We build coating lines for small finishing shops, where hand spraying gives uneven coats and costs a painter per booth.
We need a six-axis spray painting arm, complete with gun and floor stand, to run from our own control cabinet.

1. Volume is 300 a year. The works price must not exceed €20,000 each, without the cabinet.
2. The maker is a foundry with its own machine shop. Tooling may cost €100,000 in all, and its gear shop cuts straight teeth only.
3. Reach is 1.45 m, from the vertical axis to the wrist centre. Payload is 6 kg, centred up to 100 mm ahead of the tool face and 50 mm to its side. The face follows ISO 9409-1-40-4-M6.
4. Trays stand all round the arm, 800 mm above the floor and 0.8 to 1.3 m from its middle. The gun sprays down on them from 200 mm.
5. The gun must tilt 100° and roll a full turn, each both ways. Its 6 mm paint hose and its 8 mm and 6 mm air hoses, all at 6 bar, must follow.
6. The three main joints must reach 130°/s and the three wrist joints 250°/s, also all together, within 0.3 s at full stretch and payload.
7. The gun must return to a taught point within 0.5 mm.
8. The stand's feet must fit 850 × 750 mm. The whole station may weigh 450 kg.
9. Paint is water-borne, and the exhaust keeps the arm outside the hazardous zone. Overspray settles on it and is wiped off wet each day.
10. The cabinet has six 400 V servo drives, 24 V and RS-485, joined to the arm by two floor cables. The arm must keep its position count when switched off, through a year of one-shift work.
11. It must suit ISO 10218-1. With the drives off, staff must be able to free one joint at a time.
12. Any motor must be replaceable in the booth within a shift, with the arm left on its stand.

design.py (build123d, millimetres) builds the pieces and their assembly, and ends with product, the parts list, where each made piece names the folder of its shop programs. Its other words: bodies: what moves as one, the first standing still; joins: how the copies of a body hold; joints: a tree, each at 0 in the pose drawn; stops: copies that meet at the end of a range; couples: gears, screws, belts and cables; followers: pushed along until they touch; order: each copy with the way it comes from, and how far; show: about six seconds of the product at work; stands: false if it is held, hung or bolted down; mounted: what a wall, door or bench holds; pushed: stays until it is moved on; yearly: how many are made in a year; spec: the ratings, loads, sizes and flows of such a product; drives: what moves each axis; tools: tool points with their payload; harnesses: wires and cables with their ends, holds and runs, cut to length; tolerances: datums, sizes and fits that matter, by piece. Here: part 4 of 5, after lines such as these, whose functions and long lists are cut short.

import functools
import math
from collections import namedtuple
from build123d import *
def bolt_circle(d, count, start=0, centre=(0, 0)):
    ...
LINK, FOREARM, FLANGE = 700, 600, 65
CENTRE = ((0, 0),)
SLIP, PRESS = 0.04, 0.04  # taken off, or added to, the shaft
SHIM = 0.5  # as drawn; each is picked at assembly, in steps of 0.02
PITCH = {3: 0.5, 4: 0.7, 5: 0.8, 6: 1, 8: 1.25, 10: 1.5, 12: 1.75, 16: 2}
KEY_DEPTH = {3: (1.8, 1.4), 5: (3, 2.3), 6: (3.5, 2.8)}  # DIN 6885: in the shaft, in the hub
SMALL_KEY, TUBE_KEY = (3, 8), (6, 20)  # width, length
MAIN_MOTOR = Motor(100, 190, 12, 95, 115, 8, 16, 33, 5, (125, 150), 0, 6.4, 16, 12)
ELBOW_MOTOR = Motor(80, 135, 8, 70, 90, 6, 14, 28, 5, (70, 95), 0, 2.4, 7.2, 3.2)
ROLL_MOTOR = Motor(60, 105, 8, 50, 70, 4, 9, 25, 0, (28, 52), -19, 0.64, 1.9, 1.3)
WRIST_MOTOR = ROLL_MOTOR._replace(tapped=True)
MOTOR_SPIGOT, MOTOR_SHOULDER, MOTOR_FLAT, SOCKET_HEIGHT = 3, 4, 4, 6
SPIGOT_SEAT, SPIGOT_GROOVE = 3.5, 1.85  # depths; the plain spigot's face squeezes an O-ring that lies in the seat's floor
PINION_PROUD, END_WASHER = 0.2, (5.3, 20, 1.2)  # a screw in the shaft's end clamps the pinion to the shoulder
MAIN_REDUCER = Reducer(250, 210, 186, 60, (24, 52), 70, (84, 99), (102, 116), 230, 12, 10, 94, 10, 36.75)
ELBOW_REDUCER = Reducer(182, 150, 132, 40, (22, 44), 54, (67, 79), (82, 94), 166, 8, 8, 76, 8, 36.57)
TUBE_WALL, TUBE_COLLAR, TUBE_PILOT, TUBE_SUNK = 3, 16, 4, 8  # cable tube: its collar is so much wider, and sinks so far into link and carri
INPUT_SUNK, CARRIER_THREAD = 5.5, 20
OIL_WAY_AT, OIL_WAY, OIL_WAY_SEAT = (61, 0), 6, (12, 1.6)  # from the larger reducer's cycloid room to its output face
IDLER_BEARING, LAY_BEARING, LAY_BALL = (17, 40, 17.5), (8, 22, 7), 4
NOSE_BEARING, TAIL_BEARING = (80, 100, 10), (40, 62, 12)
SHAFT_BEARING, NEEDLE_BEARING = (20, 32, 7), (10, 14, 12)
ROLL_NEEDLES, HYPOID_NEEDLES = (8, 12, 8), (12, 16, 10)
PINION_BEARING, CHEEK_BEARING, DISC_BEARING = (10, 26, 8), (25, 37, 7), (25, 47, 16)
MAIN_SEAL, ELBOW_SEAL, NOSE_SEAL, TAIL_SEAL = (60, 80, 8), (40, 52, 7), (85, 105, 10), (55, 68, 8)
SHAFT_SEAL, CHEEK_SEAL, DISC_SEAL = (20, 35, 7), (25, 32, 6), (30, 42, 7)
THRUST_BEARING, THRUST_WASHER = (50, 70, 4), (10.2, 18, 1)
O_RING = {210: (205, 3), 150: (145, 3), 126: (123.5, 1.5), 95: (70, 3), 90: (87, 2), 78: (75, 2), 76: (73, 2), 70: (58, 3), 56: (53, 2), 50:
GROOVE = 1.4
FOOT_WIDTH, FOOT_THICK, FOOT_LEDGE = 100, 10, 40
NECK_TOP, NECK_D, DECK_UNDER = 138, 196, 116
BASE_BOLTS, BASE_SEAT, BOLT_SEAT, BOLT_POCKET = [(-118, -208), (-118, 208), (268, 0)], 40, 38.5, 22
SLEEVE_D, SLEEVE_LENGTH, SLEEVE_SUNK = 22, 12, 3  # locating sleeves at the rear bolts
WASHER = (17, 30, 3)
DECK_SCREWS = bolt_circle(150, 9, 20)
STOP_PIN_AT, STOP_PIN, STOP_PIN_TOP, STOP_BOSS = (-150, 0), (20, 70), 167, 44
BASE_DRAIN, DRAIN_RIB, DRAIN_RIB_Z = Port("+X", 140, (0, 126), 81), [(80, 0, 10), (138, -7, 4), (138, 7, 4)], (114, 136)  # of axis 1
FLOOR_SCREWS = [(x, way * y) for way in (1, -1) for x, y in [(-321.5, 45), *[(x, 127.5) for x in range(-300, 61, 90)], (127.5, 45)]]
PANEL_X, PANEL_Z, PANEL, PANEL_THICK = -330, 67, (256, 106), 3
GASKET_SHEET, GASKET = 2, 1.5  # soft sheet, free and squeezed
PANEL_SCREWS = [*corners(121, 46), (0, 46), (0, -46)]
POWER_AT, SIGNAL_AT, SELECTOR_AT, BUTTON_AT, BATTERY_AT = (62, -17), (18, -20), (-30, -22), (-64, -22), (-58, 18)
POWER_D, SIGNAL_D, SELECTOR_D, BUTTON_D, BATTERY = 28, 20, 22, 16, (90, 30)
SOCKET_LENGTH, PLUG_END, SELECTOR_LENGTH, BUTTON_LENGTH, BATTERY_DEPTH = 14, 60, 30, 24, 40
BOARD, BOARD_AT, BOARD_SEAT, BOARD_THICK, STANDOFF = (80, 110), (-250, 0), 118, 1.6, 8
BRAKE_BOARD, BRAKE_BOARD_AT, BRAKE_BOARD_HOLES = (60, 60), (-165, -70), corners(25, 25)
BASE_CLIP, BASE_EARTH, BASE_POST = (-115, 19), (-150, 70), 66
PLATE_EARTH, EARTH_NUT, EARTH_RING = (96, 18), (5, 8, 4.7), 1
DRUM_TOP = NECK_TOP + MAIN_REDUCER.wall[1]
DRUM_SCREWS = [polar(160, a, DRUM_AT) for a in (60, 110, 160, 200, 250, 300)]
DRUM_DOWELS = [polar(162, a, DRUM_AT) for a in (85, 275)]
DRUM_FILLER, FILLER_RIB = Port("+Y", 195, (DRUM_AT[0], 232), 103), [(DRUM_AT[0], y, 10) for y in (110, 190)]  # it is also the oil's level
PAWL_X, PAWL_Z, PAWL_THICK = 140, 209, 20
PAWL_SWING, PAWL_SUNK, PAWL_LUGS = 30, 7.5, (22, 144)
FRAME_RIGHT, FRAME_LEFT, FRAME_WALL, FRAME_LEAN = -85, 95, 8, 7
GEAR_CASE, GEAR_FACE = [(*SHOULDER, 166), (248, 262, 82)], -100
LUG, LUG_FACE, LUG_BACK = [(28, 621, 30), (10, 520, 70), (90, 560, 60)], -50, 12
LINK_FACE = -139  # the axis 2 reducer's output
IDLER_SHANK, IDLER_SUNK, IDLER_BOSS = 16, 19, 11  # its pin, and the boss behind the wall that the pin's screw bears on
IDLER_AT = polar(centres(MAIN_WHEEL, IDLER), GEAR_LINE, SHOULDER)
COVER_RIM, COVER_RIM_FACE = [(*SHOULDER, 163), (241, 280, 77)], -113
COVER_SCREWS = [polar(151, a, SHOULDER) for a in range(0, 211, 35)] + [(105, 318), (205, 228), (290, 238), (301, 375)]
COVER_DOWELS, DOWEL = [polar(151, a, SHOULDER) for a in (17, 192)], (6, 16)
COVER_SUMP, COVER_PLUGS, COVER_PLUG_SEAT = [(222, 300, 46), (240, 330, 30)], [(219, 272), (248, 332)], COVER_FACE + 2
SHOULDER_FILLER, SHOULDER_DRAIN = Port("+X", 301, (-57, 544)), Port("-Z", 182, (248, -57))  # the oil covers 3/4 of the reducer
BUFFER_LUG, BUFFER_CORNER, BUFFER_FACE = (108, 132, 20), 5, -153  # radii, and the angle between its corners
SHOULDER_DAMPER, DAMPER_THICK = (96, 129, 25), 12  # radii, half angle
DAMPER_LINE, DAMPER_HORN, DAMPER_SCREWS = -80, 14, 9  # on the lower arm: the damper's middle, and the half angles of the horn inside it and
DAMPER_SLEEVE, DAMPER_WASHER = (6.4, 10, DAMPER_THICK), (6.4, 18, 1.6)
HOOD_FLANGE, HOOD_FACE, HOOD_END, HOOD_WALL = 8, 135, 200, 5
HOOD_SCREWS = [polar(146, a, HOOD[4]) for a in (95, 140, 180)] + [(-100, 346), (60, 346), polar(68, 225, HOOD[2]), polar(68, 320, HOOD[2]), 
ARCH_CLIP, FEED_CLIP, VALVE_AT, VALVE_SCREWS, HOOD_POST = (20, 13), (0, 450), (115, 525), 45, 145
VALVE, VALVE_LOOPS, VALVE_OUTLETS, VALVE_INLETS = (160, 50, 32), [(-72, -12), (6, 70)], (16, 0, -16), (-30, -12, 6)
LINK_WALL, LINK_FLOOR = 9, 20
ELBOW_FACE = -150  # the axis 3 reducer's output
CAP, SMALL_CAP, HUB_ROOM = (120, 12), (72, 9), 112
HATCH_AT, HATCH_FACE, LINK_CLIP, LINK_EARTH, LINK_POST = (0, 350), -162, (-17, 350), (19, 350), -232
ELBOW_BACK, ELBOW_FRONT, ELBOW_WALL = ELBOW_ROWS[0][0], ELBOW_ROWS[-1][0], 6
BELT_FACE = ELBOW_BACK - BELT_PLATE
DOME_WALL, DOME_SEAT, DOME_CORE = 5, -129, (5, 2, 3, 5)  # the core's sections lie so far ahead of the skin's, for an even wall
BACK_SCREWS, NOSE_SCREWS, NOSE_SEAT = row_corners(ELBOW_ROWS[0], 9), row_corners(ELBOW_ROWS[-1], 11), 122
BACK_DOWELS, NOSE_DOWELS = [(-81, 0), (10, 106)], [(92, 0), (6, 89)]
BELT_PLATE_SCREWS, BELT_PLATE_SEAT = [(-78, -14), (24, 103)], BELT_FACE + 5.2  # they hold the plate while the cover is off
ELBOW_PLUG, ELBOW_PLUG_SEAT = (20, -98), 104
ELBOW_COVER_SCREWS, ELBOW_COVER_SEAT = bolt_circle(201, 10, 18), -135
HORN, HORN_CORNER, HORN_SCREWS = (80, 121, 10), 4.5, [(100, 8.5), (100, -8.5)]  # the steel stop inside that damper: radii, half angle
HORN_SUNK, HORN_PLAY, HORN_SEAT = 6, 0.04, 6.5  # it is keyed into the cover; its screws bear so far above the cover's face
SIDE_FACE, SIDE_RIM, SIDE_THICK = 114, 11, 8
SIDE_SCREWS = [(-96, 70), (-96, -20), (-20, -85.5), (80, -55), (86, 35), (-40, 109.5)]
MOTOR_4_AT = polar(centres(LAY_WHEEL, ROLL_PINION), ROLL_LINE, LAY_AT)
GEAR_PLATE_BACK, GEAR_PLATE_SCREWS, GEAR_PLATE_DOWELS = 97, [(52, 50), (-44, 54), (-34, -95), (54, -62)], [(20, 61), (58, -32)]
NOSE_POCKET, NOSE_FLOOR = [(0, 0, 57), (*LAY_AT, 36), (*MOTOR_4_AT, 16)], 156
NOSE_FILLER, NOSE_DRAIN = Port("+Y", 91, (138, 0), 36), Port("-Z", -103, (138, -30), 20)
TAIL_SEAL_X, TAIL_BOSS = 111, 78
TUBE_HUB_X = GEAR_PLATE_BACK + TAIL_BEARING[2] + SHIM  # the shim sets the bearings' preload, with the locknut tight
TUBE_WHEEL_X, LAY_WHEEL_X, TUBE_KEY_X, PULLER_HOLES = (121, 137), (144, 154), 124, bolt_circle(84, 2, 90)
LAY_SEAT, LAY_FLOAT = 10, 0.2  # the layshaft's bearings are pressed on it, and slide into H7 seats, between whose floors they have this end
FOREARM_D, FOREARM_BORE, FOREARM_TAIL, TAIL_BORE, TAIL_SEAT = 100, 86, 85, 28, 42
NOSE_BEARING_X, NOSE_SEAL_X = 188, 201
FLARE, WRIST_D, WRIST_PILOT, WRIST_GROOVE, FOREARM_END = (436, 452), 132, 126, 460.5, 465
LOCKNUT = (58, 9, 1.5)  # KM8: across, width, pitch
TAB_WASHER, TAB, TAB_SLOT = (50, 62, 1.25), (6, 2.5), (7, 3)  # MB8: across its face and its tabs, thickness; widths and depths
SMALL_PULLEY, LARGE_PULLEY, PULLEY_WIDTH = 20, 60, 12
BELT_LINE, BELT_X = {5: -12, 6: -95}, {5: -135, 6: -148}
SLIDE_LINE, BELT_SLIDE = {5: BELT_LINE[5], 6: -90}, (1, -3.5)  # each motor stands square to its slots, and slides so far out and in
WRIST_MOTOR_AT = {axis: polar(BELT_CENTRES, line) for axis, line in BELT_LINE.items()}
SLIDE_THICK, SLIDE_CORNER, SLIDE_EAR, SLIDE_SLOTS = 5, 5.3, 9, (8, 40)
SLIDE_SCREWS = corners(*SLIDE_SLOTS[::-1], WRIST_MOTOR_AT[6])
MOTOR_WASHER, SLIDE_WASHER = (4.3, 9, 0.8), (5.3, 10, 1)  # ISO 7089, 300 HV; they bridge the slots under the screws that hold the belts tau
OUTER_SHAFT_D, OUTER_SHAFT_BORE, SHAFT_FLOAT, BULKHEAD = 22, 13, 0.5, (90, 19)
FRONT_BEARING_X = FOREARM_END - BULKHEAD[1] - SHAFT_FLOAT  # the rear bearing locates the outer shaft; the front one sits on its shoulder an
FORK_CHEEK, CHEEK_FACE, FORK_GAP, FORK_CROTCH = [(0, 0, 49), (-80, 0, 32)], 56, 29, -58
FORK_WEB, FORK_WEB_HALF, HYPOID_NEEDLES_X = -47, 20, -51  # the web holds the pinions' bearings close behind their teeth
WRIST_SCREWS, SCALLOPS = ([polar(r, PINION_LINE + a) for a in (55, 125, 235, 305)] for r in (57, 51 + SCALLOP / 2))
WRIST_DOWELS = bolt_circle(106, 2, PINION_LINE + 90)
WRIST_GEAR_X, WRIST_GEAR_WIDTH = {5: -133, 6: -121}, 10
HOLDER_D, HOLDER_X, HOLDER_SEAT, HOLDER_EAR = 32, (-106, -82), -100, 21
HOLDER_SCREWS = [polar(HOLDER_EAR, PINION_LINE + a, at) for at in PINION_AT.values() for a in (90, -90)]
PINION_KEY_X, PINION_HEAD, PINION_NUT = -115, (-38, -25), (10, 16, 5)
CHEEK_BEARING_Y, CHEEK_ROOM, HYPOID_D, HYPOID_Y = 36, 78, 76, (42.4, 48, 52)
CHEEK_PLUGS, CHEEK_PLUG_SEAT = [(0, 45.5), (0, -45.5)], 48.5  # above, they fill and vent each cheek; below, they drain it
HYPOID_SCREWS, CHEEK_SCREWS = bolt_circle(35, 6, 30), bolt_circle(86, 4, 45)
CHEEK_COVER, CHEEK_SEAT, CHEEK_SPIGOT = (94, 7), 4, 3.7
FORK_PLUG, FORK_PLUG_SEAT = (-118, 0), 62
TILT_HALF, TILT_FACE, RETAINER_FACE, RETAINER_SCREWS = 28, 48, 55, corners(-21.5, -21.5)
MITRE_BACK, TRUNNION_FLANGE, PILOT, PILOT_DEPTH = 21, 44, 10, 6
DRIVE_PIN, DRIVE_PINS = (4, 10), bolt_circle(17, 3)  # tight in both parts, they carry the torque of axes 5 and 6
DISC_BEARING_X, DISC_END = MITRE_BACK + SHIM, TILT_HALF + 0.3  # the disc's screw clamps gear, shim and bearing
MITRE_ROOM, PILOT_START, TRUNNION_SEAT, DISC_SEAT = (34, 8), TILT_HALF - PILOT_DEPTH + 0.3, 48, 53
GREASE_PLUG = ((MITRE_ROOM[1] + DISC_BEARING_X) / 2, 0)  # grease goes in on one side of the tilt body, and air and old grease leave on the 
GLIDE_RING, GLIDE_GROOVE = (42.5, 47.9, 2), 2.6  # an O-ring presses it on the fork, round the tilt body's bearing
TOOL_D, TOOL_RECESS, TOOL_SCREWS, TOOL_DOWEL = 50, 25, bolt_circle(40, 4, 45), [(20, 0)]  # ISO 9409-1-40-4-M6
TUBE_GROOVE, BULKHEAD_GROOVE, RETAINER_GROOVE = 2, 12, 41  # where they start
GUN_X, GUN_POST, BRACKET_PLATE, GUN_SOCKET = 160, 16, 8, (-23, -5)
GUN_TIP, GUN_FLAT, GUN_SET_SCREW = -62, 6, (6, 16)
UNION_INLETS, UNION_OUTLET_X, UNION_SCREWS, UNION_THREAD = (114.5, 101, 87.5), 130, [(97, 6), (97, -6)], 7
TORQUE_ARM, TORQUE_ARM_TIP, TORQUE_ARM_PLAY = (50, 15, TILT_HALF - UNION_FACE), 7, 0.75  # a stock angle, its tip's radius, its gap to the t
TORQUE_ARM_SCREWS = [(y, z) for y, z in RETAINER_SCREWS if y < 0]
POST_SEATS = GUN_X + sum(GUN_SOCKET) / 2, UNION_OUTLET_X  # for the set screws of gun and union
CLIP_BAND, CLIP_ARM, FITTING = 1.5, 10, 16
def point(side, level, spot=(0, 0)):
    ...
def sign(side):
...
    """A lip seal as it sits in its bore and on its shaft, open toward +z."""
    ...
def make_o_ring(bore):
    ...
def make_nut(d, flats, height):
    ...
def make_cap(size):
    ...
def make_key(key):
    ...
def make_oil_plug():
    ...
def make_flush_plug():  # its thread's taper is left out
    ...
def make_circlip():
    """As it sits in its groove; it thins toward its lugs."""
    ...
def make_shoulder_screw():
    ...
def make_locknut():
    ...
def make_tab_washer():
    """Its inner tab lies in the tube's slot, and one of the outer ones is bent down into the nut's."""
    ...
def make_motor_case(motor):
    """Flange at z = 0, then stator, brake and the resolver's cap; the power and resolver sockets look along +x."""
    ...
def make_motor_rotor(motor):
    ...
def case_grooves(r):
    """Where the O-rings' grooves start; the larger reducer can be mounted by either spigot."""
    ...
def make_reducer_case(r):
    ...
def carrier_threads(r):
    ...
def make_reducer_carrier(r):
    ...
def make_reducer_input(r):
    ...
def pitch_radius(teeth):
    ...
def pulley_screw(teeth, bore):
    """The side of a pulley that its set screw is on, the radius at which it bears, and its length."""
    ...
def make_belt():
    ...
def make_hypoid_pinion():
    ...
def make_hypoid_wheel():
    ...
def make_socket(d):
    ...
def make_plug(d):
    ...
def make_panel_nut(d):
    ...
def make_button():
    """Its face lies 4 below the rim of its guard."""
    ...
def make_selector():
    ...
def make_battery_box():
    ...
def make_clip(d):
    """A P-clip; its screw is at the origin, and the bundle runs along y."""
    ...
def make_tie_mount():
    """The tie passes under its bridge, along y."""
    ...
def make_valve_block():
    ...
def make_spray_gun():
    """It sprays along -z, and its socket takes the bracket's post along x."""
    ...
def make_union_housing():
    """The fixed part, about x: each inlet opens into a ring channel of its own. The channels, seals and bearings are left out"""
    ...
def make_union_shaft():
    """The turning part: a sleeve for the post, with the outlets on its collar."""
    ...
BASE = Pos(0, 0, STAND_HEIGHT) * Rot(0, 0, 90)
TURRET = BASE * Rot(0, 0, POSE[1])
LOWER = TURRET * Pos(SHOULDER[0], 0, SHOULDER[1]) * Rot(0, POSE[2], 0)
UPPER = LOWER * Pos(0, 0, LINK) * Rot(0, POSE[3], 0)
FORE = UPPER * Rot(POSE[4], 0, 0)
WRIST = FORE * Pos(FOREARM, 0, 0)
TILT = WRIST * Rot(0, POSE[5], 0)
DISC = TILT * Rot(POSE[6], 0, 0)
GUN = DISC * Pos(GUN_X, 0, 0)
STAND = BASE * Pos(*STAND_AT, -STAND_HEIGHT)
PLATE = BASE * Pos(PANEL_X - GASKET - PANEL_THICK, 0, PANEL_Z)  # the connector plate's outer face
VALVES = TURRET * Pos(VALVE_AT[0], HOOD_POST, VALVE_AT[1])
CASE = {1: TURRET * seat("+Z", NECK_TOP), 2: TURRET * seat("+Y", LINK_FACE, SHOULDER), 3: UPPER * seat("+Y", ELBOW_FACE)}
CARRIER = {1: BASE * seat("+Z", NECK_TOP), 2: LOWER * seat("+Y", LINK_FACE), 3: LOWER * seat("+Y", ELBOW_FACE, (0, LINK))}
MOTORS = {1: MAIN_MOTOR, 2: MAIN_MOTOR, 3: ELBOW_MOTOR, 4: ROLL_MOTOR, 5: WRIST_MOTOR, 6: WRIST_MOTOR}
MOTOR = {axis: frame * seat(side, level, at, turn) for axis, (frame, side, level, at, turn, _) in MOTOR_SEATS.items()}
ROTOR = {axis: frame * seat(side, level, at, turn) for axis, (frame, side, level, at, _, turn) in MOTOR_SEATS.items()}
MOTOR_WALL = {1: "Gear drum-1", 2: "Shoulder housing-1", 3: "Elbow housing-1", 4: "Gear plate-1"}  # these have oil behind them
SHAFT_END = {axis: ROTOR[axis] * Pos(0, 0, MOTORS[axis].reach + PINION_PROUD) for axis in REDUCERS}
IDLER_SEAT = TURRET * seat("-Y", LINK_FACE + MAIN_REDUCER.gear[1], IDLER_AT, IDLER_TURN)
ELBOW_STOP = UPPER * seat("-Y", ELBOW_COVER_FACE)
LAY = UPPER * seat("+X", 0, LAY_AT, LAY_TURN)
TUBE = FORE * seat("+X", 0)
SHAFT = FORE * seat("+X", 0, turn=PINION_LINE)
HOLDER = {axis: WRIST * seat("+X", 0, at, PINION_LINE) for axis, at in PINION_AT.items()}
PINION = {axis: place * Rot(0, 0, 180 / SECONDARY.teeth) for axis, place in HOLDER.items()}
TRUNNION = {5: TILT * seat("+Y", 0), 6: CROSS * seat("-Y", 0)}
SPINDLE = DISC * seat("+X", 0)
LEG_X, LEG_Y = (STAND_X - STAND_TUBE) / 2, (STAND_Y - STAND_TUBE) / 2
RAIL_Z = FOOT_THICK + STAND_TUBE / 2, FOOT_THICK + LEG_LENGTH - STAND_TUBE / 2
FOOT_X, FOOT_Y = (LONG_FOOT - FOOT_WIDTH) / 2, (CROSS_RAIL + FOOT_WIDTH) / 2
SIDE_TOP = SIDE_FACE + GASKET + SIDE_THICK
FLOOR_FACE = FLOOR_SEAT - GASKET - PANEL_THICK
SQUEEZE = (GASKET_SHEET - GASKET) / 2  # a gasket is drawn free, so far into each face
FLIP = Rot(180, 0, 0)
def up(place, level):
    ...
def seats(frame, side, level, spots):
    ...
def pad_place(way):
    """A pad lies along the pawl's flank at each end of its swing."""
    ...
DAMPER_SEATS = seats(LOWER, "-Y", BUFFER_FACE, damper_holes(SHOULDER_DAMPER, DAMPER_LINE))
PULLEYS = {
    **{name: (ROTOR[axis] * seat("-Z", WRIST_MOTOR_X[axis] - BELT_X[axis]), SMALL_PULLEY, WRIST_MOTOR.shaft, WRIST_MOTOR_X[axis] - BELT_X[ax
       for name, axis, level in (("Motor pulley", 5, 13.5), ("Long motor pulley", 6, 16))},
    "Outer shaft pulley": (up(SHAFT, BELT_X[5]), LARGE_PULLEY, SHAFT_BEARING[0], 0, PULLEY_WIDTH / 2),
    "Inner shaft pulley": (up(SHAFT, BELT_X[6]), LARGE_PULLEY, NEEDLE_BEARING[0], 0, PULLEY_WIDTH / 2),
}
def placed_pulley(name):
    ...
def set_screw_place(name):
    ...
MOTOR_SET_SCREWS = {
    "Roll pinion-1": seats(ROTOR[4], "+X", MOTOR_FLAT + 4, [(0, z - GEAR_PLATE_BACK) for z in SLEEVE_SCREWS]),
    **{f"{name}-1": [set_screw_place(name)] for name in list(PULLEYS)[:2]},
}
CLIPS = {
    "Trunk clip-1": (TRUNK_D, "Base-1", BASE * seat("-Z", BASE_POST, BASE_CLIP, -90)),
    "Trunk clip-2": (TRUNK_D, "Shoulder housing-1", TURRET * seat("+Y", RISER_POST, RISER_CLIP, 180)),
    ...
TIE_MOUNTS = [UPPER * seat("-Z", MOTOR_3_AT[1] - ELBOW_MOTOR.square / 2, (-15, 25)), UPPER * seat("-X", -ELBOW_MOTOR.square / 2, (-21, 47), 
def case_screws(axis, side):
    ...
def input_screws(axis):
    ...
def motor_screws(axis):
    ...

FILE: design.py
# Socket cap screws by joint: thread and length, the copy under their heads, places
SCREWS = {
    "foundation": ((16, 60), "Base-1", seats(BASE, "+Z", BOLT_SEAT + WASHER[2], BASE_BOLTS)),
    "deck": ((12, 40), "Base-1", seats(BASE, "-Z", DECK_UNDER, DECK_SCREWS)),
    "board": ((3, 16), "Measurement board-1", seats(BASE, "-Z", BOARD_SEAT - STANDOFF - BOARD_THICK, board_spots())),
    "brake board": ((3, 16), "Brake board-1", seats(BASE, "-Z", BOARD_SEAT - STANDOFF - BOARD_THICK, brake_board_spots())),
    "earth": ((6, 12), "Base-1", seats(BASE, "-Z", BASE_POST - EARTH_RING, [BASE_EARTH])),
    "link earth": ((6, 10), "Lower arm-1", seats(LOWER, "+Y", LINK_POST + EARTH_RING, [LINK_EARTH])),
    "plate": ((5, 12), "Connector plate-1", seats(PLATE, "-X", 0, PANEL_SCREWS)),
    "battery": ((3, 6), "Battery box-1", seats(PLATE, "-X", -3, battery_holes(BATTERY_AT))),
    "case 1": ((10, 45), "Main reducer case-1", case_screws(1, "-Z")),
    "case 2": ((10, 40), "Main reducer case-2", case_screws(2, "+Z")),
    "case 3": ((8, 35), "Elbow reducer case-1", case_screws(3, "+Z")),
    "gear 1": ((5, 16), "Main centre gear-1", input_screws(1)),
    "gear 2": ((5, 16), "Main centre gear-2", input_screws(2)),

    "gear 3": ((5, 12), "Elbow centre gear-1", input_screws(3)),
    "motor 1": ((8, 25), "Main motor-1", motor_screws(1)),
    "motor 2": ((8, 25), "Main motor-2", motor_screws(2)),
    "motor 3": ((6, 20), "Elbow motor-1", motor_screws(3)),
    "motor 4": ((4, 16), "Roll motor-1", motor_screws(4)),
    "motor 5": ((4, 16), "Belt plate-1", seats(UPPER, "-X", BELT_FACE - MOTOR_WASHER[2], wrist_motor_holes(5))),
    "motor 6": ((4, 14), "Motor slide-1", seats(UPPER, "-X", BELT_FACE - SLIDE_THICK, wrist_motor_holes(6))),
    "slide": ((5, 16), "Motor slide-1", seats(UPPER, "-X", BELT_FACE - SLIDE_THICK - SLIDE_WASHER[2], SLIDE_SCREWS)),
    "idler": ((6, 20), "Shoulder housing-1", seats(TURRET, "+Y", LINK_FACE + MAIN_REDUCER.wall[1] + IDLER_BOSS, [IDLER_AT])),
    "horn": ((8, 30), "Elbow horn-1", seats(ELBOW_STOP, "+Z", HORN_SEAT, HORN_SCREWS)),
    "drum": ((12, 35), "Gear drum-1", seats(TURRET, "-Z", NECK_TOP + MAIN_REDUCER.wall[0] + 1, DRUM_SCREWS)),
    "gear cover": ((10, 30), "Gear cover-1", seats(TURRET, "-Y", COVER_RIM_FACE + 1, COVER_SCREWS)),
    "hood": ((6, 20), "Motor hood-1", seats(TURRET, "+Y", FRAME_LEFT + GASKET + HOOD_FLANGE, HOOD_SCREWS)),
    "valves": ((6, 40), "Valve block-1", seats(VALVES, "+Y", VALVE[2], bolt_circle(2 * VALVE_SCREWS, 2))),
    "lower hub": ((10, 35), "Lower arm-1", seats(LOWER, "-Y", LINK_FACE - LINK_FLOOR, link_holes(MAIN_REDUCER))),
    "upper hub": ((8, 35), "Lower arm-1", seats(LOWER, "-Y", ELBOW_FACE - LINK_FLOOR, link_holes(ELBOW_REDUCER, (0, LINK)))),
    "elbow cover": ((6, 35), "Elbow gear cover-1", seats(UPPER, "-Y", ELBOW_COVER_SEAT, ELBOW_COVER_SCREWS)),
    "nose": ((8, 25), "Nose-1", seats(UPPER, "+X", NOSE_SEAT, NOSE_SCREWS)),
    "gear plate": ((5, 25), "Gear plate-1", seats(UPPER, "-X", GEAR_PLATE_BACK, GEAR_PLATE_SCREWS)),
    "belt plate": ((5, 12), "Belt plate-1", seats(UPPER, "-X", BELT_PLATE_SEAT, BELT_PLATE_SCREWS)),
    "belt cover": ((6, 30), "Belt cover-1", seats(UPPER, "-X", DOME_SEAT, BACK_SCREWS)),
    "side cover": ((5, 20), "Side cover-1", seats(UPPER, "+Y", SIDE_TOP, SIDE_SCREWS)),
    "wrist": ((6, 25), "Forearm tube-1", seats(FORE, "-X", FLARE[1], WRIST_SCREWS)),
    "holders": ((4, 14), "Pinion holder-1", seats(WRIST, "-X", HOLDER_X[0], HOLDER_SCREWS)),
    "left cheek": ((3, 10), "Cheek cover-1", seats(WRIST, "+Y", CHEEK_FACE + CHEEK_SEAT - 0.5, CHEEK_SCREWS)),
    "right cheek": ((3, 10), "Cheek cover-2", seats(WRIST, "-Y", 0.5 - CHEEK_FACE - CHEEK_SEAT, CHEEK_SCREWS)),
    "hypoid 5": ((4, 8), "Hypoid wheel-1", seats(TRUNNION[5], "+Z", HYPOID_Y[2], HYPOID_SCREWS)),
    "hypoid 6": ((4, 8), "Hypoid wheel-2", seats(TRUNNION[6], "+Z", HYPOID_Y[2], HYPOID_SCREWS)),
    "trunnion 5": ((6, 35), "Trunnion-1", [up(TRUNNION[5], TRUNNION_SEAT)]),
    "trunnion 6": ((6, 35), "Trunnion-2", [up(TRUNNION[6], TRUNNION_SEAT)]),
    "retainer": ((4, 16), "Bearing retainer-1", seats(TILT, "+X", RETAINER_FACE, [spot for spot in RETAINER_SCREWS if spot not in TORQUE_ARM_SCREWS])),
    "torque arm": ((4, 16), "Torque arm-1", seats(TILT, "+X", RETAINER_FACE + TORQUE_ARM[2], TORQUE_ARM_SCREWS)),
    "union": ((4, 8), "Torque arm-1", seats(TILT, "-Y", -TILT_HALF, UNION_SCREWS)),
    "disc": ((6, 40), "Tool disc-1", [up(SPINDLE, DISC_SEAT)]),
    "bracket": ((6, 16), "Gun bracket-1", seats(SPINDLE, "+Z", FLANGE + BRACKET_PLATE, TOOL_SCREWS)),
    **{clip: ((6, 10 if on == "Side cover-1" else 12), on, [up(place, 2 * CLIP_BAND)]) for clip, (_, on, place) in CLIPS.items()},
}


def cap_screws(*size):
    return [place * make_screw("ISO4762", *size) for kind, _, places in SCREWS.values() if kind == size for place in places]


def screws_of(joint):
    """The copies' names."""
    (d, length), _, places = SCREWS[joint]
    before = sum(len(others) for size, _, others in list(SCREWS.values())[:list(SCREWS).index(joint)] if size == (d, length))
    return [f"Screw M{d}x{length}-{before + k + 1}" for k in range(len(places))]


# Bearings: size, type, and for each its place, housing and shaft
BEARINGS = {
    "Idler bearing": (IDLER_BEARING, "double-row angular-contact ball bearing 3203", [(IDLER_SEAT, "Idler-1", "Idler pin-1")]),
    "Lay bearing": (LAY_BEARING, "deep-groove ball bearing 608", [(up(LAY, NOSE_FLOOR - LAY_FLOAT), "Nose-1", "Layshaft-1"), (up(LAY, ELBOW_FRONT - LAY_BEARING[2]), "Gear plate-1", "Layshaft-1")]),
    "Nose bearing": (NOSE_BEARING, "angular-contact ball bearing 71816", [(up(TUBE, NOSE_BEARING_X), "Nose-1", "Forearm tube-1")]),
    "Tail bearing": (TAIL_BEARING, "sealed angular-contact ball bearing 71908", [(up(TUBE, GEAR_PLATE_BACK), "Gear plate-1", "Forearm tube-1")]),
    "Shaft bearing": (SHAFT_BEARING, "sealed ball bearing 6804, clearance C3", [(up(SHAFT, ELBOW_BACK - SHAFT_BEARING[2]), "Belt plate-1", "Outer shaft-1"), (up(SHAFT, FRONT_BEARING_X), "Bulkhead-1", "Outer shaft-1")]),
    "Pinion bearing": (PINION_BEARING, "angular-contact ball bearing 7000", [(up(PINION[axis], x), f"Pinion holder-{axis - 4}", f"Hypoid pinion-{axis - 4}") for axis in PINION for x in (HOLDER_X[0], HOLDER_X[1] - PINION_BEARING[2])]),
    "Cheek bearing": (CHEEK_BEARING, "sealed ball bearing 6805", [*[(up(TRUNNION[axis], CHEEK_BEARING_Y), "Wrist fork-1", f"Trunnion-{axis - 4}") for axis in TRUNNION], (up(TRUNNION[6], MITRE_BACK), "Tilt body-1", "Mitre gear-1")]),
    "Disc bearing": (DISC_BEARING, "double-row angular-contact ball bearing 3005", [(up(SPINDLE, DISC_BEARING_X), "Tilt body-1", "Tool disc-1")]),
}


def rings(name, outer):
    size, _, uses = BEARINGS[name]
    return [place * make_bearing_ring(size, outer) for place, *_ in uses]


# Lip seals: size, and for each its place and housing
SEALS = {
    "Main tube seal": (MAIN_SEAL, [(CASE[axis] * seat("-Z", MAIN_REDUCER.wall[0] + MAIN_SEAL[2]), on) for axis, on in ((1, "Gear drum-1"), (2, "Shoulder housing-1"))]),
    "Elbow tube seal": (ELBOW_SEAL, [(CASE[3] * seat("-Z", ELBOW_REDUCER.wall[0] + ELBOW_SEAL[2]), "Elbow housing-1")]),
    "Nose seal": (NOSE_SEAL, [(UPPER * seat("-X", NOSE_SEAL_X + NOSE_SEAL[2]), "Nose-1")]),
    "Tail seal": (TAIL_SEAL, [(UPPER * seat("+X", TAIL_SEAL_X), "Gear plate-1")]),
    "Shaft seal": (SHAFT_SEAL, [(up(TUBE, FOREARM_END - SHAFT_SEAL[2]), "Bulkhead-1")]),
    "Cheek seal": (CHEEK_SEAL, [(up(place, FORK_GAP + 0.5), "Wrist fork-1") for place in TRUNNION.values()]),
    "Disc seal": (DISC_SEAL, [(TILT * seat("-X", RETAINER_FACE), "Bearing retainer-1")]),
}


def seals(name):
    size, uses = SEALS[name]
    return [place * make_seal(size) for place, _ in uses]


def squeezed(face, room, bore):
    """The place of an O-ring that lies midway between a face and its groove's floor, so far above it."""
    return up(face, (room - GROOVE * O_RING[bore][1]) / 2)


# O-rings, by the bore that they close: the copy that has the groove, and the place where it starts
O_RINGS = {
    MAIN_REDUCER.spigot: [(f"Main reducer case-{axis}", up(CASE[axis], case_grooves(MAIN_REDUCER)[2 - axis])) for axis in (1, 2)],
    ELBOW_REDUCER.spigot: [("Elbow reducer case-1", up(CASE[3], case_grooves(ELBOW_REDUCER)[0]))],
    MAIN_REDUCER.tube + TUBE_COLLAR: [(f"Main cable tube-{axis}", up(CARRIER[axis], TUBE_GROOVE)) for axis in (1, 2)],
    ELBOW_REDUCER.tube + TUBE_COLLAR: [("Elbow cable tube-1", up(CARRIER[3], TUBE_GROOVE))],
    **{motor.spigot: [(on, squeezed(up(MOTOR[axis], MOTOR_SPIGOT), SPIGOT_SEAT + SPIGOT_GROOVE - MOTOR_SPIGOT, motor.spigot)) for axis, on in MOTOR_WALL.items() if MOTORS[axis] == motor]
       for motor in (MAIN_MOTOR, ELBOW_MOTOR, ROLL_MOTOR)},
    OIL_WAY_SEAT[0]: [(f"Main reducer carrier-{axis}", CARRIER[axis] * Pos(*OIL_WAY_AT, -0.6)) for axis in (1, 2)],  # on axis 2 the lower arm's face shuts this way
    WRIST_PILOT: [("Forearm tube-1", up(TUBE, WRIST_GROOVE))],
    BULKHEAD[0]: [("Bulkhead-1", up(TUBE, FOREARM_END - BULKHEAD[1] + BULKHEAD_GROOVE))],
    CHEEK_ROOM: [(f"Cheek cover-{k + 1}", WRIST * seat(side, sign(side) * CHEEK_FACE) * FLIP) for k, side in enumerate(("+Y", "-Y"))],
    DISC_BEARING[1]: [("Bearing retainer-1", TILT * seat("+X", RETAINER_GROOVE)),
                      ("Tilt body-1", squeezed(TILT * seat("+Y", GLIDE_RING[2] - FORK_GAP), FORK_GAP - TILT_HALF + GLIDE_GROOVE - GLIDE_RING[2], DISC_BEARING[1]))],
}


def o_rings(bore):
    return [up(place, GROOVE * O_RING[bore][1] / 2) * make_o_ring(bore) for _, place in O_RINGS[bore]]


# Dowels: the copy they are pressed into, and their places
DOWELS = {
    "Base-1": seats(BASE, "+Z", NECK_TOP, link_dowel(MAIN_REDUCER)),
    "Lower arm-1": [place for r, face, _, at in link_hubs() for place in seats(LOWER, "+Y", face, link_dowel(r, at))],
    "Forearm tube-1": seats(TUBE, "+Z", FOREARM_END, WRIST_DOWELS),
    "Gear drum-1": seats(TURRET, "+Z", DRUM_TOP, DRUM_DOWELS),
    "Shoulder housing-1": seats(TURRET, "-Y", GEAR_FACE, COVER_DOWELS),
    "Elbow housing-1": seats(UPPER, "+X", ELBOW_FRONT, NOSE_DOWELS) + seats(UPPER, "-X", ELBOW_BACK, BACK_DOWELS),
    "Gear plate-1": seats(UPPER, "+X", ELBOW_FRONT, GEAR_PLATE_DOWELS),
    "Gun bracket-1": seats(SPINDLE, "-Z", FLANGE, TOOL_DOWEL),
}
DRIVE_PIN_SEATS = {
    **{f"Trunnion-{axis - 4}": seats(place, "-Z", TILT_HALF, DRIVE_PINS) for axis, place in TRUNNION.items()},
    "Tool disc-1": seats(SPINDLE, "-Z", DISC_END, DRIVE_PINS),
}


def plug_seats(frame, *ports):
    return [frame * seat(port.side, port.level, port.spot) for port in ports]


OIL_PLUGS = {
    "Base-1": plug_seats(BASE, BASE_DRAIN),
    "Gear drum-1": plug_seats(TURRET, DRUM_FILLER),
    "Shoulder housing-1": plug_seats(TURRET, SHOULDER_FILLER, SHOULDER_DRAIN),
    "Nose-1": plug_seats(UPPER, NOSE_FILLER, NOSE_DRAIN),
    "Gear cover-1": seats(TURRET, "-Y", COVER_PLUG_SEAT, COVER_PLUGS),
    "Elbow housing-1": [UPPER * seat(side, sign(side) * ELBOW_PLUG_SEAT, ELBOW_PLUG) for side in ("+Z", "-Z")],
    "Wrist fork-1": [WRIST * seat(side, sign(side) * FORK_PLUG_SEAT, FORK_PLUG) for side in ("+Z", "-Z")],
}
FLUSH_PLUGS = {
    "Wrist fork-1": [place for side in ("+Z", "-Z") for place in seats(WRIST, side, sign(side) * CHEEK_PLUG_SEAT, CHEEK_PLUGS)],
    "Tilt body-1": [TILT * seat(side, sign(side) * TILT_HALF, GREASE_PLUG) for side in ("+Z", "-Z")],
}


def key_place(shaft, d, level, key=SMALL_KEY):
    return shaft * seat("+X", d / 2 - KEY_DEPTH[key[0]][0], (0, level), 90)


KEYS = {
    "Layshaft-1": [key_place(LAY, LAY_SEAT, sum(LAY_WHEEL_X) / 2)],
    "Outer shaft-1": [key_place(SHAFT, SHAFT_BEARING[0], x) for x in shaft_keys(5)],
    "Inner shaft-1": [key_place(SHAFT, NEEDLE_BEARING[0], x) for x in shaft_keys(6)],
    **{f"Hypoid pinion-{axis - 4}": [key_place(place, PINION_BEARING[0], PINION_KEY_X)] for axis, place in PINION.items()},
}


def listed(name, table):
    """Each copy of such a table, with the copy that it sits in and its place."""
    uses = [(on, place) for on, places in table.items() for place in places]
    return [(f"{name}-{k + 1}", on, place) for k, (on, place) in enumerate(uses)]


if __name__ == "__main__":
    assembly = Compound(children=[
        *[STAND * Rot(0, 0, turn) * Pos(0, FOOT_Y, FOOT_THICK / 2) * make_long_foot() for turn in (0, 180)],  # Long foot
        *[STAND * Rot(0, 0, turn) * Pos(0, FOOT_X, FOOT_THICK / 2) * make_short_foot() for turn in (90, 270)],  # Short foot
        *[STAND * Pos(x, way * LEG_Y, sum(RAIL_Z) / 2) * Rot(0, 0, -90 * way) * make_stand_leg() for way in (1, -1) for x in (-LEG_X, 0, LEG_X)],  # Stand leg
        *[STAND * seat("+X", x, (way * LEG_Y, z), 90 + 90 * way) * make_side_rail() for z in RAIL_Z for way in (1, -1) for x in (-LEG_X / 2, LEG_X / 2)],  # Side rail
        *[STAND * seat("+Y", 0, (way * LEG_X, z), 90 + 90 * way) * make_cross_rail() for z in RAIL_Z for way in (-1, 1)],  # Cross rail
        BASE * make_stand_top(),  # Stand top-1
        *[place * make_locating_sleeve() for place in seats(BASE, "+Z", -SLEEVE_SUNK, BASE_BOLTS[:2])],  # Locating sleeve
        *[place * make_ring(*WASHER) for place in seats(BASE, "+Z", BOLT_SEAT, BASE_BOLTS)],  # Washer

        BASE * make_base(),  # Base-1
        BASE * seat("+Z", STOP_PIN_TOP - STOP_PIN[1], STOP_PIN_AT) * make_stop_pin(),  # Stop pin-1
        up(BASE, FLOOR_FACE) * make_floor_plate(),  # Floor plate-1
        up(BASE, FLOOR_FACE + PANEL_THICK - SQUEEZE) * make_floor_gasket(),  # Floor gasket-1
        *[place * make_screw("ISO7380", 5, 10) for place in seats(BASE, "-Z", FLOOR_FACE, FLOOR_SCREWS)],  # Floor screw
        PLATE * plane("X", 0) * make_connector_plate(),  # Connector plate-1
        PLATE * plane("X", PANEL_THICK - SQUEEZE) * make_plate_gasket(),  # Plate gasket-1
        PLATE * seat("-X", 0, PLATE_EARTH) * make_screw("ISO7380", 5, 16),  # Earth stud-1
        *[PLATE * seat("+X", PANEL_THICK + k * (EARTH_NUT[2] + EARTH_RING), PLATE_EARTH) * make_nut(*EARTH_NUT) for k in (0, 1)],  # Earth nut
        PLATE * seat("-X", 0, POWER_AT) * make_socket(POWER_D),  # Power socket-1
        PLATE * seat("-X", 0, POWER_AT) * make_plug(POWER_D),  # Power plug-1
        PLATE * seat("+X", PANEL_THICK, POWER_AT) * make_panel_nut(POWER_D),  # Power socket nut-1
        PLATE * seat("-X", 0, SIGNAL_AT) * make_socket(SIGNAL_D),  # Signal socket-1
        PLATE * seat("-X", 0, SIGNAL_AT) * make_plug(SIGNAL_D),  # Signal plug-1
        PLATE * seat("+X", PANEL_THICK, SIGNAL_AT) * make_panel_nut(SIGNAL_D),  # Signal socket nut-1
        PLATE * seat("-X", 0, BUTTON_AT) * make_button(),  # Brake release button-1
        PLATE * seat("+X", PANEL_THICK, BUTTON_AT) * make_panel_nut(BUTTON_D),  # Button nut-1
        PLATE * seat("-X", 0, SELECTOR_AT) * make_selector(),  # Brake selector-1
        PLATE * seat("+X", PANEL_THICK, SELECTOR_AT) * make_panel_nut(SELECTOR_D),  # Selector nut-1
        PLATE * seat("-X", 0, BATTERY_AT) * make_battery_box(),  # Battery box-1
        BASE * seat("-Z", BOARD_SEAT - STANDOFF, BOARD_AT) * make_measurement_board(),  # Measurement board-1
        BASE * seat("-Z", BOARD_SEAT - STANDOFF, BRAKE_BOARD_AT) * make_brake_board(),  # Brake board-1
        *[place * make_ring(3.2, 6, STANDOFF) for place in seats(BASE, "-Z", BOARD_SEAT, board_spots() + brake_board_spots())],  # Board spacer

        TURRET * make_drum(),  # Gear drum-1
        TURRET * make_shoulder(),  # Shoulder housing-1
        TURRET * make_gear_cover(),  # Gear cover-1
        TURRET * make_motor_hood(),  # Motor hood-1
        TURRET * plane("Y", FRAME_LEFT + GASKET + SQUEEZE) * make_hood_gasket(),  # Hood gasket-1
        TURRET * seat("-Y", LUG_FACE + 1, LUG[0][:2]) * make_screw("ISO4017", 16, 25),  # Lifting lug bolt-1
        TURRET * seat("+X", PAWL_X + 0.2, (0, PAWL_Z)) * make_stop_pawl(),  # Stop pawl-1
        TURRET * seat("+X", PAWL_X - PAWL_SUNK, (0, PAWL_Z)) * make_shoulder_screw(),  # Pawl screw-1
        *[pad_place(way) * make_pawl_pad() for way in (-1, 1)],  # Pawl pad
        *[CASE[axis] * make_reducer_case(MAIN_REDUCER) for axis in (1, 2)],  # Main reducer case
        *[CARRIER[axis] * make_reducer_carrier(MAIN_REDUCER) for axis in (1, 2)],  # Main reducer carrier
        *[CASE[axis] * make_reducer_input(MAIN_REDUCER) for axis in (1, 2)],  # Main reducer input
        *[CARRIER[axis] * make_main_cable_tube() for axis in (1, 2)],  # Main cable tube
        *[CARRIER[axis] * make_main_tube_liner() for axis in (1, 2)],  # Main tube liner
        *[CASE[axis] * make_main_centre_gear() for axis in (1, 2)],  # Main centre gear
        *[MOTOR[axis] * make_motor_case(MAIN_MOTOR) for axis in (1, 2)],  # Main motor
        *[ROTOR[axis] * make_motor_rotor(MAIN_MOTOR) for axis in (1, 2)],  # Main motor rotor
        *[SHAFT_END[axis] * FLIP * make_main_pinion() for axis in (1, 2)],  # Main pinion
        IDLER_SEAT * make_idler(),  # Idler-1
        IDLER_SEAT * make_idler_pin(),  # Idler pin-1
        up(IDLER_SEAT, IDLER_BEARING[2]) * make_circlip(),  # Idler circlip-1

        LOWER * make_lower_arm(),  # Lower arm-1
        *[LOWER * seat("-Y", hub[2], at) * make_cap(CAP) for *_, hub, at in link_hubs()],  # Hub cap
        LOWER * seat("+Y", HATCH_FACE, HATCH_AT) * make_cap(SMALL_CAP),  # Hatch cap-1
        LOWER * seat("-Y", BUFFER_FACE, turn=DAMPER_LINE) * make_shoulder_damper(),  # Shoulder damper-1

        UPPER * make_elbow_housing(),  # Elbow housing-1
        UPPER * make_elbow_cover(),  # Elbow gear cover-1
        ELBOW_STOP * make_elbow_horn(),  # Elbow horn-1
        ELBOW_STOP * make_elbow_damper(),  # Elbow damper-1
        UPPER * make_nose(),  # Nose-1
        UPPER * make_belt_plate(),  # Belt plate-1
        UPPER * seat("-X", BELT_FACE, WRIST_MOTOR_AT[6], SLIDE_LINE[6]) * make_motor_slide(),  # Motor slide-1
        *[place * make_ring(*MOTOR_WASHER) for place in seats(UPPER, "-X", BELT_FACE, wrist_motor_holes(5))],  # Motor washer
        *[place * make_ring(*SLIDE_WASHER) for place in seats(UPPER, "-X", BELT_FACE - SLIDE_THICK, SLIDE_SCREWS)],  # Slide washer
        UPPER * plane("X", BELT_FACE - GASKET - SQUEEZE) * make_belt_gasket(),  # Belt gasket-1

        UPPER * make_belt_cover(),  # Belt cover-1
        UPPER * plane("Y", SIDE_FACE + GASKET + SQUEEZE) * make_side_gasket(),  # Side gasket-1
        UPPER * plane("Y", SIDE_TOP) * make_side_cover(),  # Side cover-1
        CASE[3] * make_reducer_case(ELBOW_REDUCER),  # Elbow reducer case-1
        CARRIER[3] * make_reducer_carrier(ELBOW_REDUCER),  # Elbow reducer carrier-1
        CASE[3] * make_reducer_input(ELBOW_REDUCER),  # Elbow reducer input-1
        CARRIER[3] * make_elbow_cable_tube(),  # Elbow cable tube-1
        CARRIER[3] * make_elbow_tube_liner(),  # Elbow tube liner-1
        CASE[3] * make_elbow_centre_gear(),  # Elbow centre gear-1
        MOTOR[3] * make_motor_case(ELBOW_MOTOR),  # Elbow motor-1
        ROTOR[3] * make_motor_rotor(ELBOW_MOTOR),  # Elbow motor rotor-1
        SHAFT_END[3] * FLIP * make_elbow_pinion(),  # Elbow pinion-1
        *[place * make_ring(*END_WASHER) for place in SHAFT_END.values()],  # End washer
        *[up(place, END_WASHER[2]) * make_screw("ISO7380", 5, 12) for place in SHAFT_END.values()],  # End screw
        MOTOR[4] * make_motor_case(ROLL_MOTOR),  # Roll motor-1
        ROTOR[4] * make_motor_rotor(ROLL_MOTOR),  # Roll motor rotor-1
        *[MOTOR[axis] * make_motor_case(WRIST_MOTOR) for axis in (5, 6)],  # Wrist motor
        *[ROTOR[axis] * make_motor_rotor(WRIST_MOTOR) for axis in (5, 6)],  # Wrist motor rotor
        UPPER * make_gear_plate(),  # Gear plate-1
        up(ROTOR[4], -GEAR_PLATE_BACK) * make_roll_pinion(),  # Roll pinion-1
        UPPER * seat("+X", NOSE_FLOOR, MOTOR_4_AT) * make_needle_bearing(ROLL_NEEDLES),  # Roll needle bearing-1
        LAY * make_layshaft(),  # Layshaft-1
        up(LAY, LAY_WHEEL_X[0]) * make_lay_wheel(),  # Lay wheel-1
        TUBE * make_tube_wheel(),  # Tube wheel-1
        up(TUBE, TUBE_HUB_X - SHIM) * make_shim("Tail shim"),  # Tail shim-1
        up(TUBE, GEAR_PLATE_BACK - TAB_WASHER[2]) * make_tab_washer(),  # Tab washer-1
        up(TUBE, GEAR_PLATE_BACK - TAB_WASHER[2] - LOCKNUT[1]) * make_locknut(),  # Locknut-1
        placed_pulley("Motor pulley"),  # Motor pulley-1
        placed_pulley("Long motor pulley"),  # Long motor pulley-1
        placed_pulley("Outer shaft pulley"),  # Outer shaft pulley-1
        placed_pulley("Inner shaft pulley"),  # Inner shaft pulley-1
        *[place * make_screw("ISO4026", 4, 4) for *_, place in listed("Motor set screw", MOTOR_SET_SCREWS)],  # Motor set screw
        *[set_screw_place(name) * make_screw("ISO4026", 4, 8) for name in list(PULLEYS)[2:]],  # Pulley set screw
        up(SHAFT, BELT_X[6] + PULLEY_WIDTH) * make_ring(*THRUST_WASHER),  # Thrust washer-1
        *[UPPER * seat("+X", BELT_X[axis], turn=BELT_LINE[axis]) * make_belt() for axis in (5, 6)],  # Timing belt

        TUBE * make_forearm(),  # Forearm tube-1
        SHAFT * make_outer_shaft(),  # Outer shaft-1
        SHAFT * make_inner_shaft(),  # Inner shaft-1
        *[up(SHAFT, x) * make_needle_bearing(NEEDLE_BEARING) for x in (BELT_X[5], FOREARM_END)],  # Needle bearing
        up(TUBE, FOREARM_END - BULKHEAD[1]) * make_bulkhead(),  # Bulkhead-1
        up(SHAFT, FOREARM + WRIST_GEAR_X[5]) * make_outer_shaft_gear(),  # Outer shaft gear-1
        SHAFT * seat("-Z", FOREARM + WRIST_GEAR_X[6] + WRIST_GEAR_WIDTH) * make_inner_shaft_gear(),  # Inner shaft gear-1

        WRIST * make_fork(),  # Wrist fork-1
        *[WRIST * seat(side, sign(side) * CHEEK_FACE) * make_cheek_cover() for side in ("+Y", "-Y")],  # Cheek cover
        *[place * make_pinion_holder() for place in HOLDER.values()],  # Pinion holder
        *[place * make_hypoid_pinion() for place in PINION.values()],  # Hypoid pinion
        *[up(place, HYPOID_NEEDLES_X) * make_needle_bearing(HYPOID_NEEDLES) for place in HOLDER.values()],  # Hypoid needle bearing
        *[place * make_pinion_spacer() for place in PINION.values()],  # Pinion spacer
        *[up(place, HOLDER_X[1]) * make_shim("Pinion shim") for place in PINION.values()],  # Pinion shim
        up(PINION[5], WRIST_GEAR_X[5]) * make_tilt_input_gear(),  # Tilt input gear-1
        up(PINION[6], WRIST_GEAR_X[6]) * make_disc_input_gear(),  # Disc input gear-1
        *[place * seat("-Z", WRIST_GEAR_X[6]) * make_nut(*PINION_NUT) for place in PINION.values()],  # Pinion nut
        *[up(place, HYPOID_Y[2] + SLIP) * make_ring(*THRUST_BEARING) for place in TRUNNION.values()],  # Thrust bearing
        *[place * make_hypoid_wheel() for place in TRUNNION.values()],  # Hypoid wheel
        *[up(place, HYPOID_Y[2] + SLIP + THRUST_BEARING[2]) * make_shim("Thrust shim") for place in TRUNNION.values()],  # Thrust shim
        *[up(place, HYPOID_Y[1] - SHIM) * make_wheel_shim() for place in TRUNNION.values()],  # Wheel shim
        *[place * make_trunnion() for place in TRUNNION.values()],  # Trunnion
        TILT * make_tilt_body(),  # Tilt body-1
        TILT * seat("+Y", -FORK_GAP) * make_glide_ring(),  # Glide ring-1
        TILT * seat("+X", 0) * make_bearing_retainer(),  # Bearing retainer-1
        *[place * make_mitre_gear() for place in (TRUNNION[6], SPINDLE)],  # Mitre gear
        up(SPINDLE, MITRE_BACK) * make_shim("Mitre shim"),  # Mitre shim-1
        SPINDLE * make_tool_disc(),  # Tool disc-1

        up(SPINDLE, FLANGE) * make_gun_bracket(),  # Gun bracket-1
        GUN * make_spray_gun(),  # Spray gun-1
        TILT * Pos(RETAINER_FACE, -TILT_HALF, 0) * make_torque_arm(),  # Torque arm-1
        TILT * make_union_housing(),  # Rotary union housing-1
        DISC * make_union_shaft(),  # Rotary union shaft-1
        *[DISC * seat("-Y", -GUN_FLAT - GUN_SET_SCREW[1], (x, 0)) * make_screw("ISO4026", *GUN_SET_SCREW) for x in POST_SEATS],  # Gun set screw
        VALVES * make_valve_block(),  # Valve block-1
        *[place * make_clip(d) for clip, (d, _, place) in CLIPS.items() if "Trunk" in clip],  # Trunk clip
        *[place * make_clip(d) for clip, (d, _, place) in CLIPS.items() if "Branch" in clip],  # Branch clip
        *[place * make_clip(d) for clip, (d, _, place) in CLIPS.items() if "Hose" in clip],  # Hose clip
        *[place * make_clip(d) for clip, (d, _, place) in CLIPS.items() if "Conduit" in clip],  # Conduit clip
        *[place * make_clip(d) for clip, (d, _, place) in CLIPS.items() if "Feed" in clip],  # Feed clip
        *[place * make_tie_mount() for place in TIE_MOUNTS],  # Tie mount

        *rings("Idler bearing", True),  # Idler bearing outer ring
        *rings("Idler bearing", False),  # Idler bearing inner ring
        *rings("Lay bearing", True),  # Lay bearing outer ring
        *rings("Lay bearing", False),  # Lay bearing inner ring
        *rings("Nose bearing", True),  # Nose bearing outer ring
        *rings("Nose bearing", False),  # Nose bearing inner ring
        *rings("Tail bearing", True),  # Tail bearing outer ring
        *rings("Tail bearing", False),  # Tail bearing inner ring
        *rings("Shaft bearing", True),  # Shaft bearing outer ring
        *rings("Shaft bearing", False),  # Shaft bearing inner ring
        *rings("Pinion bearing", True),  # Pinion bearing outer ring
        *rings("Pinion bearing", False),  # Pinion bearing inner ring
        *rings("Cheek bearing", True),  # Cheek bearing outer ring
        *rings("Cheek bearing", False),  # Cheek bearing inner ring
        *rings("Disc bearing", True),  # Disc bearing outer ring
        *rings("Disc bearing", False),  # Disc bearing inner ring
        *seals("Main tube seal"),  # Main tube seal
        *seals("Elbow tube seal"),  # Elbow tube seal
        *seals("Nose seal"),  # Nose seal
        *seals("Tail seal"),  # Tail seal
        *seals("Shaft seal"),  # Shaft seal
        *seals("Cheek seal"),  # Cheek seal
        *seals("Disc seal"),  # Disc seal
        *o_rings(MAIN_REDUCER.spigot),  # O-ring 205x3
        *o_rings(ELBOW_REDUCER.spigot),  # O-ring 145x3
        *o_rings(MAIN_REDUCER.tube + TUBE_COLLAR),  # O-ring 73x2
        *o_rings(ELBOW_REDUCER.tube + TUBE_COLLAR),  # O-ring 53x2
        *o_rings(MAIN_MOTOR.spigot),  # O-ring 70x3
        *o_rings(ELBOW_MOTOR.spigot),  # O-ring 58x3
        *o_rings(ROLL_MOTOR.spigot),  # O-ring 38x3
        *o_rings(OIL_WAY_SEAT[0]),  # O-ring 8x2
        *o_rings(WRIST_PILOT),  # O-ring 123.5x1.5
        *o_rings(BULKHEAD[0]),  # O-ring 87x2
        *o_rings(CHEEK_ROOM),  # O-ring 75x2
        *o_rings(DISC_BEARING[1]),  # O-ring 44x2

        *[up(place, -DOWEL[1] / 2) * make_pin(*DOWEL) for *_, place in listed("Dowel", DOWELS)],  # Dowel
        *[up(place, -DRIVE_PIN[1] / 2) * make_pin(*DRIVE_PIN) for *_, place in listed("Drive pin", DRIVE_PIN_SEATS)],  # Drive pin
        *[place * make_oil_plug() for *_, place in listed("Oil plug", OIL_PLUGS)],  # Oil plug
        *[place * make_flush_plug() for *_, place in listed("Flush plug", FLUSH_PLUGS)],  # Flush plug
        *[place * make_key(SMALL_KEY) for *_, place in listed("Key", KEYS)],  # Key
        key_place(TUBE, TAIL_SEAT, TUBE_KEY_X, TUBE_KEY) * make_key(TUBE_KEY),  # Tube key-1
        *[place * make_ring(*DAMPER_SLEEVE) for place in DAMPER_SEATS],  # Damper sleeve
        *[up(place, DAMPER_THICK) * make_ring(*DAMPER_WASHER) for place in DAMPER_SEATS],  # Damper washer
        *[up(place, DAMPER_THICK + DAMPER_WASHER[2]) * make_screw("ISO7380", 6, 25) for place in DAMPER_SEATS],  # Damper screw
        *cap_screws(3, 6),  # Screw M3x6
        *cap_screws(3, 10),  # Screw M3x10
        *cap_screws(3, 16),  # Screw M3x16
        *cap_screws(4, 8),  # Screw M4x8
        *cap_screws(4, 14),  # Screw M4x14
        *cap_screws(4, 16),  # Screw M4x16
        *cap_screws(5, 12),  # Screw M5x12
        *cap_screws(5, 16),  # Screw M5x16
        *cap_screws(5, 20),  # Screw M5x20
        *cap_screws(5, 25),  # Screw M5x25
        *cap_screws(6, 10),  # Screw M6x10
        *cap_screws(6, 12),  # Screw M6x12
        *cap_screws(6, 16),  # Screw M6x16
        *cap_screws(6, 20),  # Screw M6x20
        *cap_screws(6, 25),  # Screw M6x25
        *cap_screws(6, 30),  # Screw M6x30
        *cap_screws(6, 35),  # Screw M6x35
        *cap_screws(6, 40),  # Screw M6x40
        *cap_screws(8, 25),  # Screw M8x25
        *cap_screws(8, 30),  # Screw M8x30
        *cap_screws(8, 35),  # Screw M8x35
        *cap_screws(10, 30),  # Screw M10x30
        *cap_screws(10, 35),  # Screw M10x35
        *cap_screws(10, 40),  # Screw M10x40
        *cap_screws(10, 45),  # Screw M10x45
        *cap_screws(12, 35),  # Screw M12x35
        *cap_screws(12, 40),  # Screw M12x40
        *cap_screws(16, 60),  # Screw M16x60
    ])


# ======== Pieces ========

ORANGE, BLACK = "#e8761e paint", "black paint"
IRON, GREY_IRON, ALLOY, GEAR_STEEL = "ductile iron", "cast iron", "aluminium A356", "case-hardening steel 16MnCr5"
MADE = [
    (IRON, ORANGE, ["Base", "Lower arm", "Forearm tube", "Gear drum", "Gear cover"]),
    (GREY_IRON, ORANGE, ["Shoulder housing"]),
    (ALLOY, ORANGE, ["Motor hood", "Elbow housing", "Elbow gear cover", "Nose", "Belt cover", "Wrist fork"]),
    ("mild steel S235", BLACK, ["Long foot", "Short foot", "Stand leg", "Side rail", "Cross rail", "Stand top"]),
    ("mild steel S235", ORANGE, ["Connector plate"]),
    ("aluminium 6061-T6", ORANGE, ["Side cover", "Belt plate"]),
    ("aluminium 6061-T6", "aluminium", ["Gear plate", "Bulkhead"]),
    ("aluminium 6061-T6", "anodised aluminium", ["Cheek cover", "Gun bracket"]),
    ("steel C45", "blackened steel", ["Locating sleeve", "Stop pawl"]),
    ("steel C45", "steel", ["Main cable tube", "Elbow cable tube", "Idler pin", "Outer shaft"]),
    ("hardened shaft steel", "ground steel", ["Inner shaft"]),
    ("steel C45", ORANGE, ["Tilt body", "Bearing retainer"]),
    ("alloy steel 42CrMo4", "steel", ["Pinion holder", "Trunnion"]),
    ("alloy steel 42CrMo4", "nickel", ["Tool disc"]),
    (GEAR_STEEL, "steel", ["Main centre gear", "Main pinion", "Idler", "Elbow centre gear", "Elbow pinion", "Roll pinion", "Layshaft", "Lay wheel"]),
    ("alloy steel 42CrMo4", "steel", ["Tube wheel"]),  # from stock that is quenched and tempered to 300 HB
    (GEAR_STEEL, "steel", ["Outer shaft gear", "Inner shaft gear", "Tilt input gear", "Disc input gear", "Mitre gear"]),
    ("rubber NBR", "black rubber", ["Plate gasket", "Hood gasket", "Side gasket", "Belt gasket", "Floor gasket"]),
    ("rubber", "#d8d2a0 rubber", ["Shoulder damper", "Elbow damper", "Pawl pad"]),  # polyurethane of 90 Shore A
    ("FR4", "green", ["Measurement board", "Brake board"]),
    ("mild steel S235", "zinc steel", ["Floor plate"]),
    ("alloy steel 42CrMo4", "blackened steel", ["Stop pin"]),
    ("steel C45", "steel", ["Pinion spacer"]),
    ("stainless spring steel 301", "steel", ["Wheel shim"]),
    ("steel C45", "zinc steel", ["Elbow horn"]),
    ("mild steel S235", "zinc steel", ["Motor slide"]),
    ("acetal (POM)", "white plastic", ["Main tube liner", "Elbow tube liner"]),
    ("PTFE", "white plastic", ["Glide ring"]),
    ("aluminium 6063-T6", "anodised aluminium", ["Torque arm"]),
]


def bought(name, grams, material="steel", finish="steel", **more):
    return {"bought": name, "grams": grams, "material": material, "finish": finish, **more}


def threads(d, start, end, spots=CENTRE, pitch=None, male=False):
    return [{"male": male, "d": d, "pitch": pitch or PITCH[d], "from": [*spot, start], "to": [*spot, end]} for spot in spots]


def reducer_pieces(name, r, title, case, carrier, hub):
    return {
        f"{name} case": bought(title, case, finish=ORANGE),
        f"{name} carrier": bought(title, carrier, finish=ORANGE, threads=[t for d, spots in carrier_threads(r) for t in threads(d, 0, CARRIER_THREAD, spots)]),
        f"{name} input": bought(title, hub, threads=threads(5, r.gear[0], r.gear[0] - 7, input_holes(r))),
    }


def motor_pieces(name, motor, watts, case, rotor):
    flange = f"{'tapped ' * motor.tapped}flange {motor.square}, plain spigot {motor.spigot} x {MOTOR_SPIGOT}"
    title = f"AC servo motor 400 V {watts} W, {motor.rated} N m at 3000 rpm, 4500 rpm at most, {flange}, with resolver, shaft seal and spring brake of {motor.brake} N m"
    tapped_flange = {"threads": threads(motor.screw, 0, -motor.flange - 2, motor_holes(motor))} if motor.tapped else {}
    tapped_end = {"threads": threads(5, motor.reach, motor.reach - 12.5)} if motor.key else {}
    return {name: bought(title, case, "aluminium", BLACK, **tapped_flange), f"{name} rotor": bought(title, rotor, **tapped_end)}


def cross_thread(d, side, start, end, spot):
    return [{**threads(d, 0, 0)[0], "from": list(point(side, start, spot)), "to": list(point(side, end, spot))}]


def set_screw_thread(x):
    d, length = GUN_SET_SCREW
    return cross_thread(d, "Y", -GUN_FLAT - length, -GUN_POST / 2, (x, 0))


def pulley_piece(name, grams, metal):
    _, teeth, bore, hub, level = PULLEYS[name]
    title = f"timing pulley HTD 3M, {teeth} teeth, 9 mm belt, bore {bore}, {f'two flanges, hub {hub} long' if hub else 'no flanges, keyway'}, tapped M4"
    return bought(title, grams, metal, metal, threads=cross_thread(4, pulley_screw(teeth, bore)[0], pitch_radius(teeth) - 1, bore / 2, (0, level)))


def connector_pieces(name, d, title):
    return {
        f"{name} socket": bought(f"circular panel socket M{d}x1, {title}", 3 * d, "brass", "nickel", threads=threads(d, 0, -SOCKET_LENGTH, pitch=1, male=True) + threads(d, 3, SOCKET_LENGTH, pitch=1, male=True)),
        f"{name} plug": bought(f"circular cable plug M{d}x1, {title}", 5 * d, "brass", "nickel", threads=threads(d, 4, SOCKET_LENGTH, pitch=1)),
        f"{name} socket nut": bought(f"panel nut M{d}x1", d / 4, "brass", "nickel", threads=threads(d, 0, 4, pitch=1)),
    }


def ring_grams(size, density):
    return round(density * math.pi / 4000 * (size[1] ** 2 - size[0] ** 2) * size[2], 1)


def sized(size):
    return " x ".join(map(str, size))


RING_SIZE = {bore: f"{inside}x{cord}" for bore, (inside, cord) in O_RING.items()}
RING_ON = {on: f"O-ring {RING_SIZE[bore]}-{k + 1}" for bore, uses in O_RINGS.items() for k, (on, _) in enumerate(uses)}
HYPOID_TITLE = "hypoid reducer set 20:1, 3 and 60 teeth, lapped pair"  # a gear maker cuts it to order, and its teeth aren't drawn
GUN_TITLE = "automatic air spray gun, nozzle 1.0, 300 l/min, 6 bar, socket for a 16 mm post"
UNION_TITLE = "hollow-shaft rotary union for paint and air, 3 passages G1/8, bore 16, 50 x 57, PTFE seals with a vent between the media, 10 bar, 150 rpm"
PIECES = {
    **{name: {"folder": name.lower().replace(" ", "_"), "material": material, "finish": finish} for material, finish, names in MADE for name in names},
    **reducer_pieces("Main reducer", MAIN_REDUCER, "hollow cycloidal reducer 36.75:1, 980 N m, with main bearings and oil seal", 7300, 11600, 600),
    **reducer_pieces("Elbow reducer", ELBOW_REDUCER, "hollow cycloidal reducer 36.57:1, 265 N m, with main bearings and oil seal", 3100, 4900, 350),
    **motor_pieces("Main motor", MAIN_MOTOR, 2000, 4900, 1400),
    **motor_pieces("Elbow motor", ELBOW_MOTOR, 750, 2300, 600),
    **motor_pieces("Roll motor", ROLL_MOTOR, 200, 1050, 230),
    **motor_pieces("Wrist motor", WRIST_MOTOR, 200, 1050, 230),
    **{f"{name} {ring} ring": bought(f"{title}, {sized(size)}", ring_grams(size, density), "bearing steel", "ground steel") for name, (size, title, _) in BEARINGS.items() for ring, density in (("outer", 3.6), ("inner", 2))},
    **{name: bought(f"rotary shaft seal {sized(size)}, type A, FKM", ring_grams(size, 2), "rubber FKM", "black rubber") for name, (size, _) in SEALS.items()},
    "Needle bearing": bought("drawn cup needle bearing HK1012-RS, 10 x 14 x 12", 5),
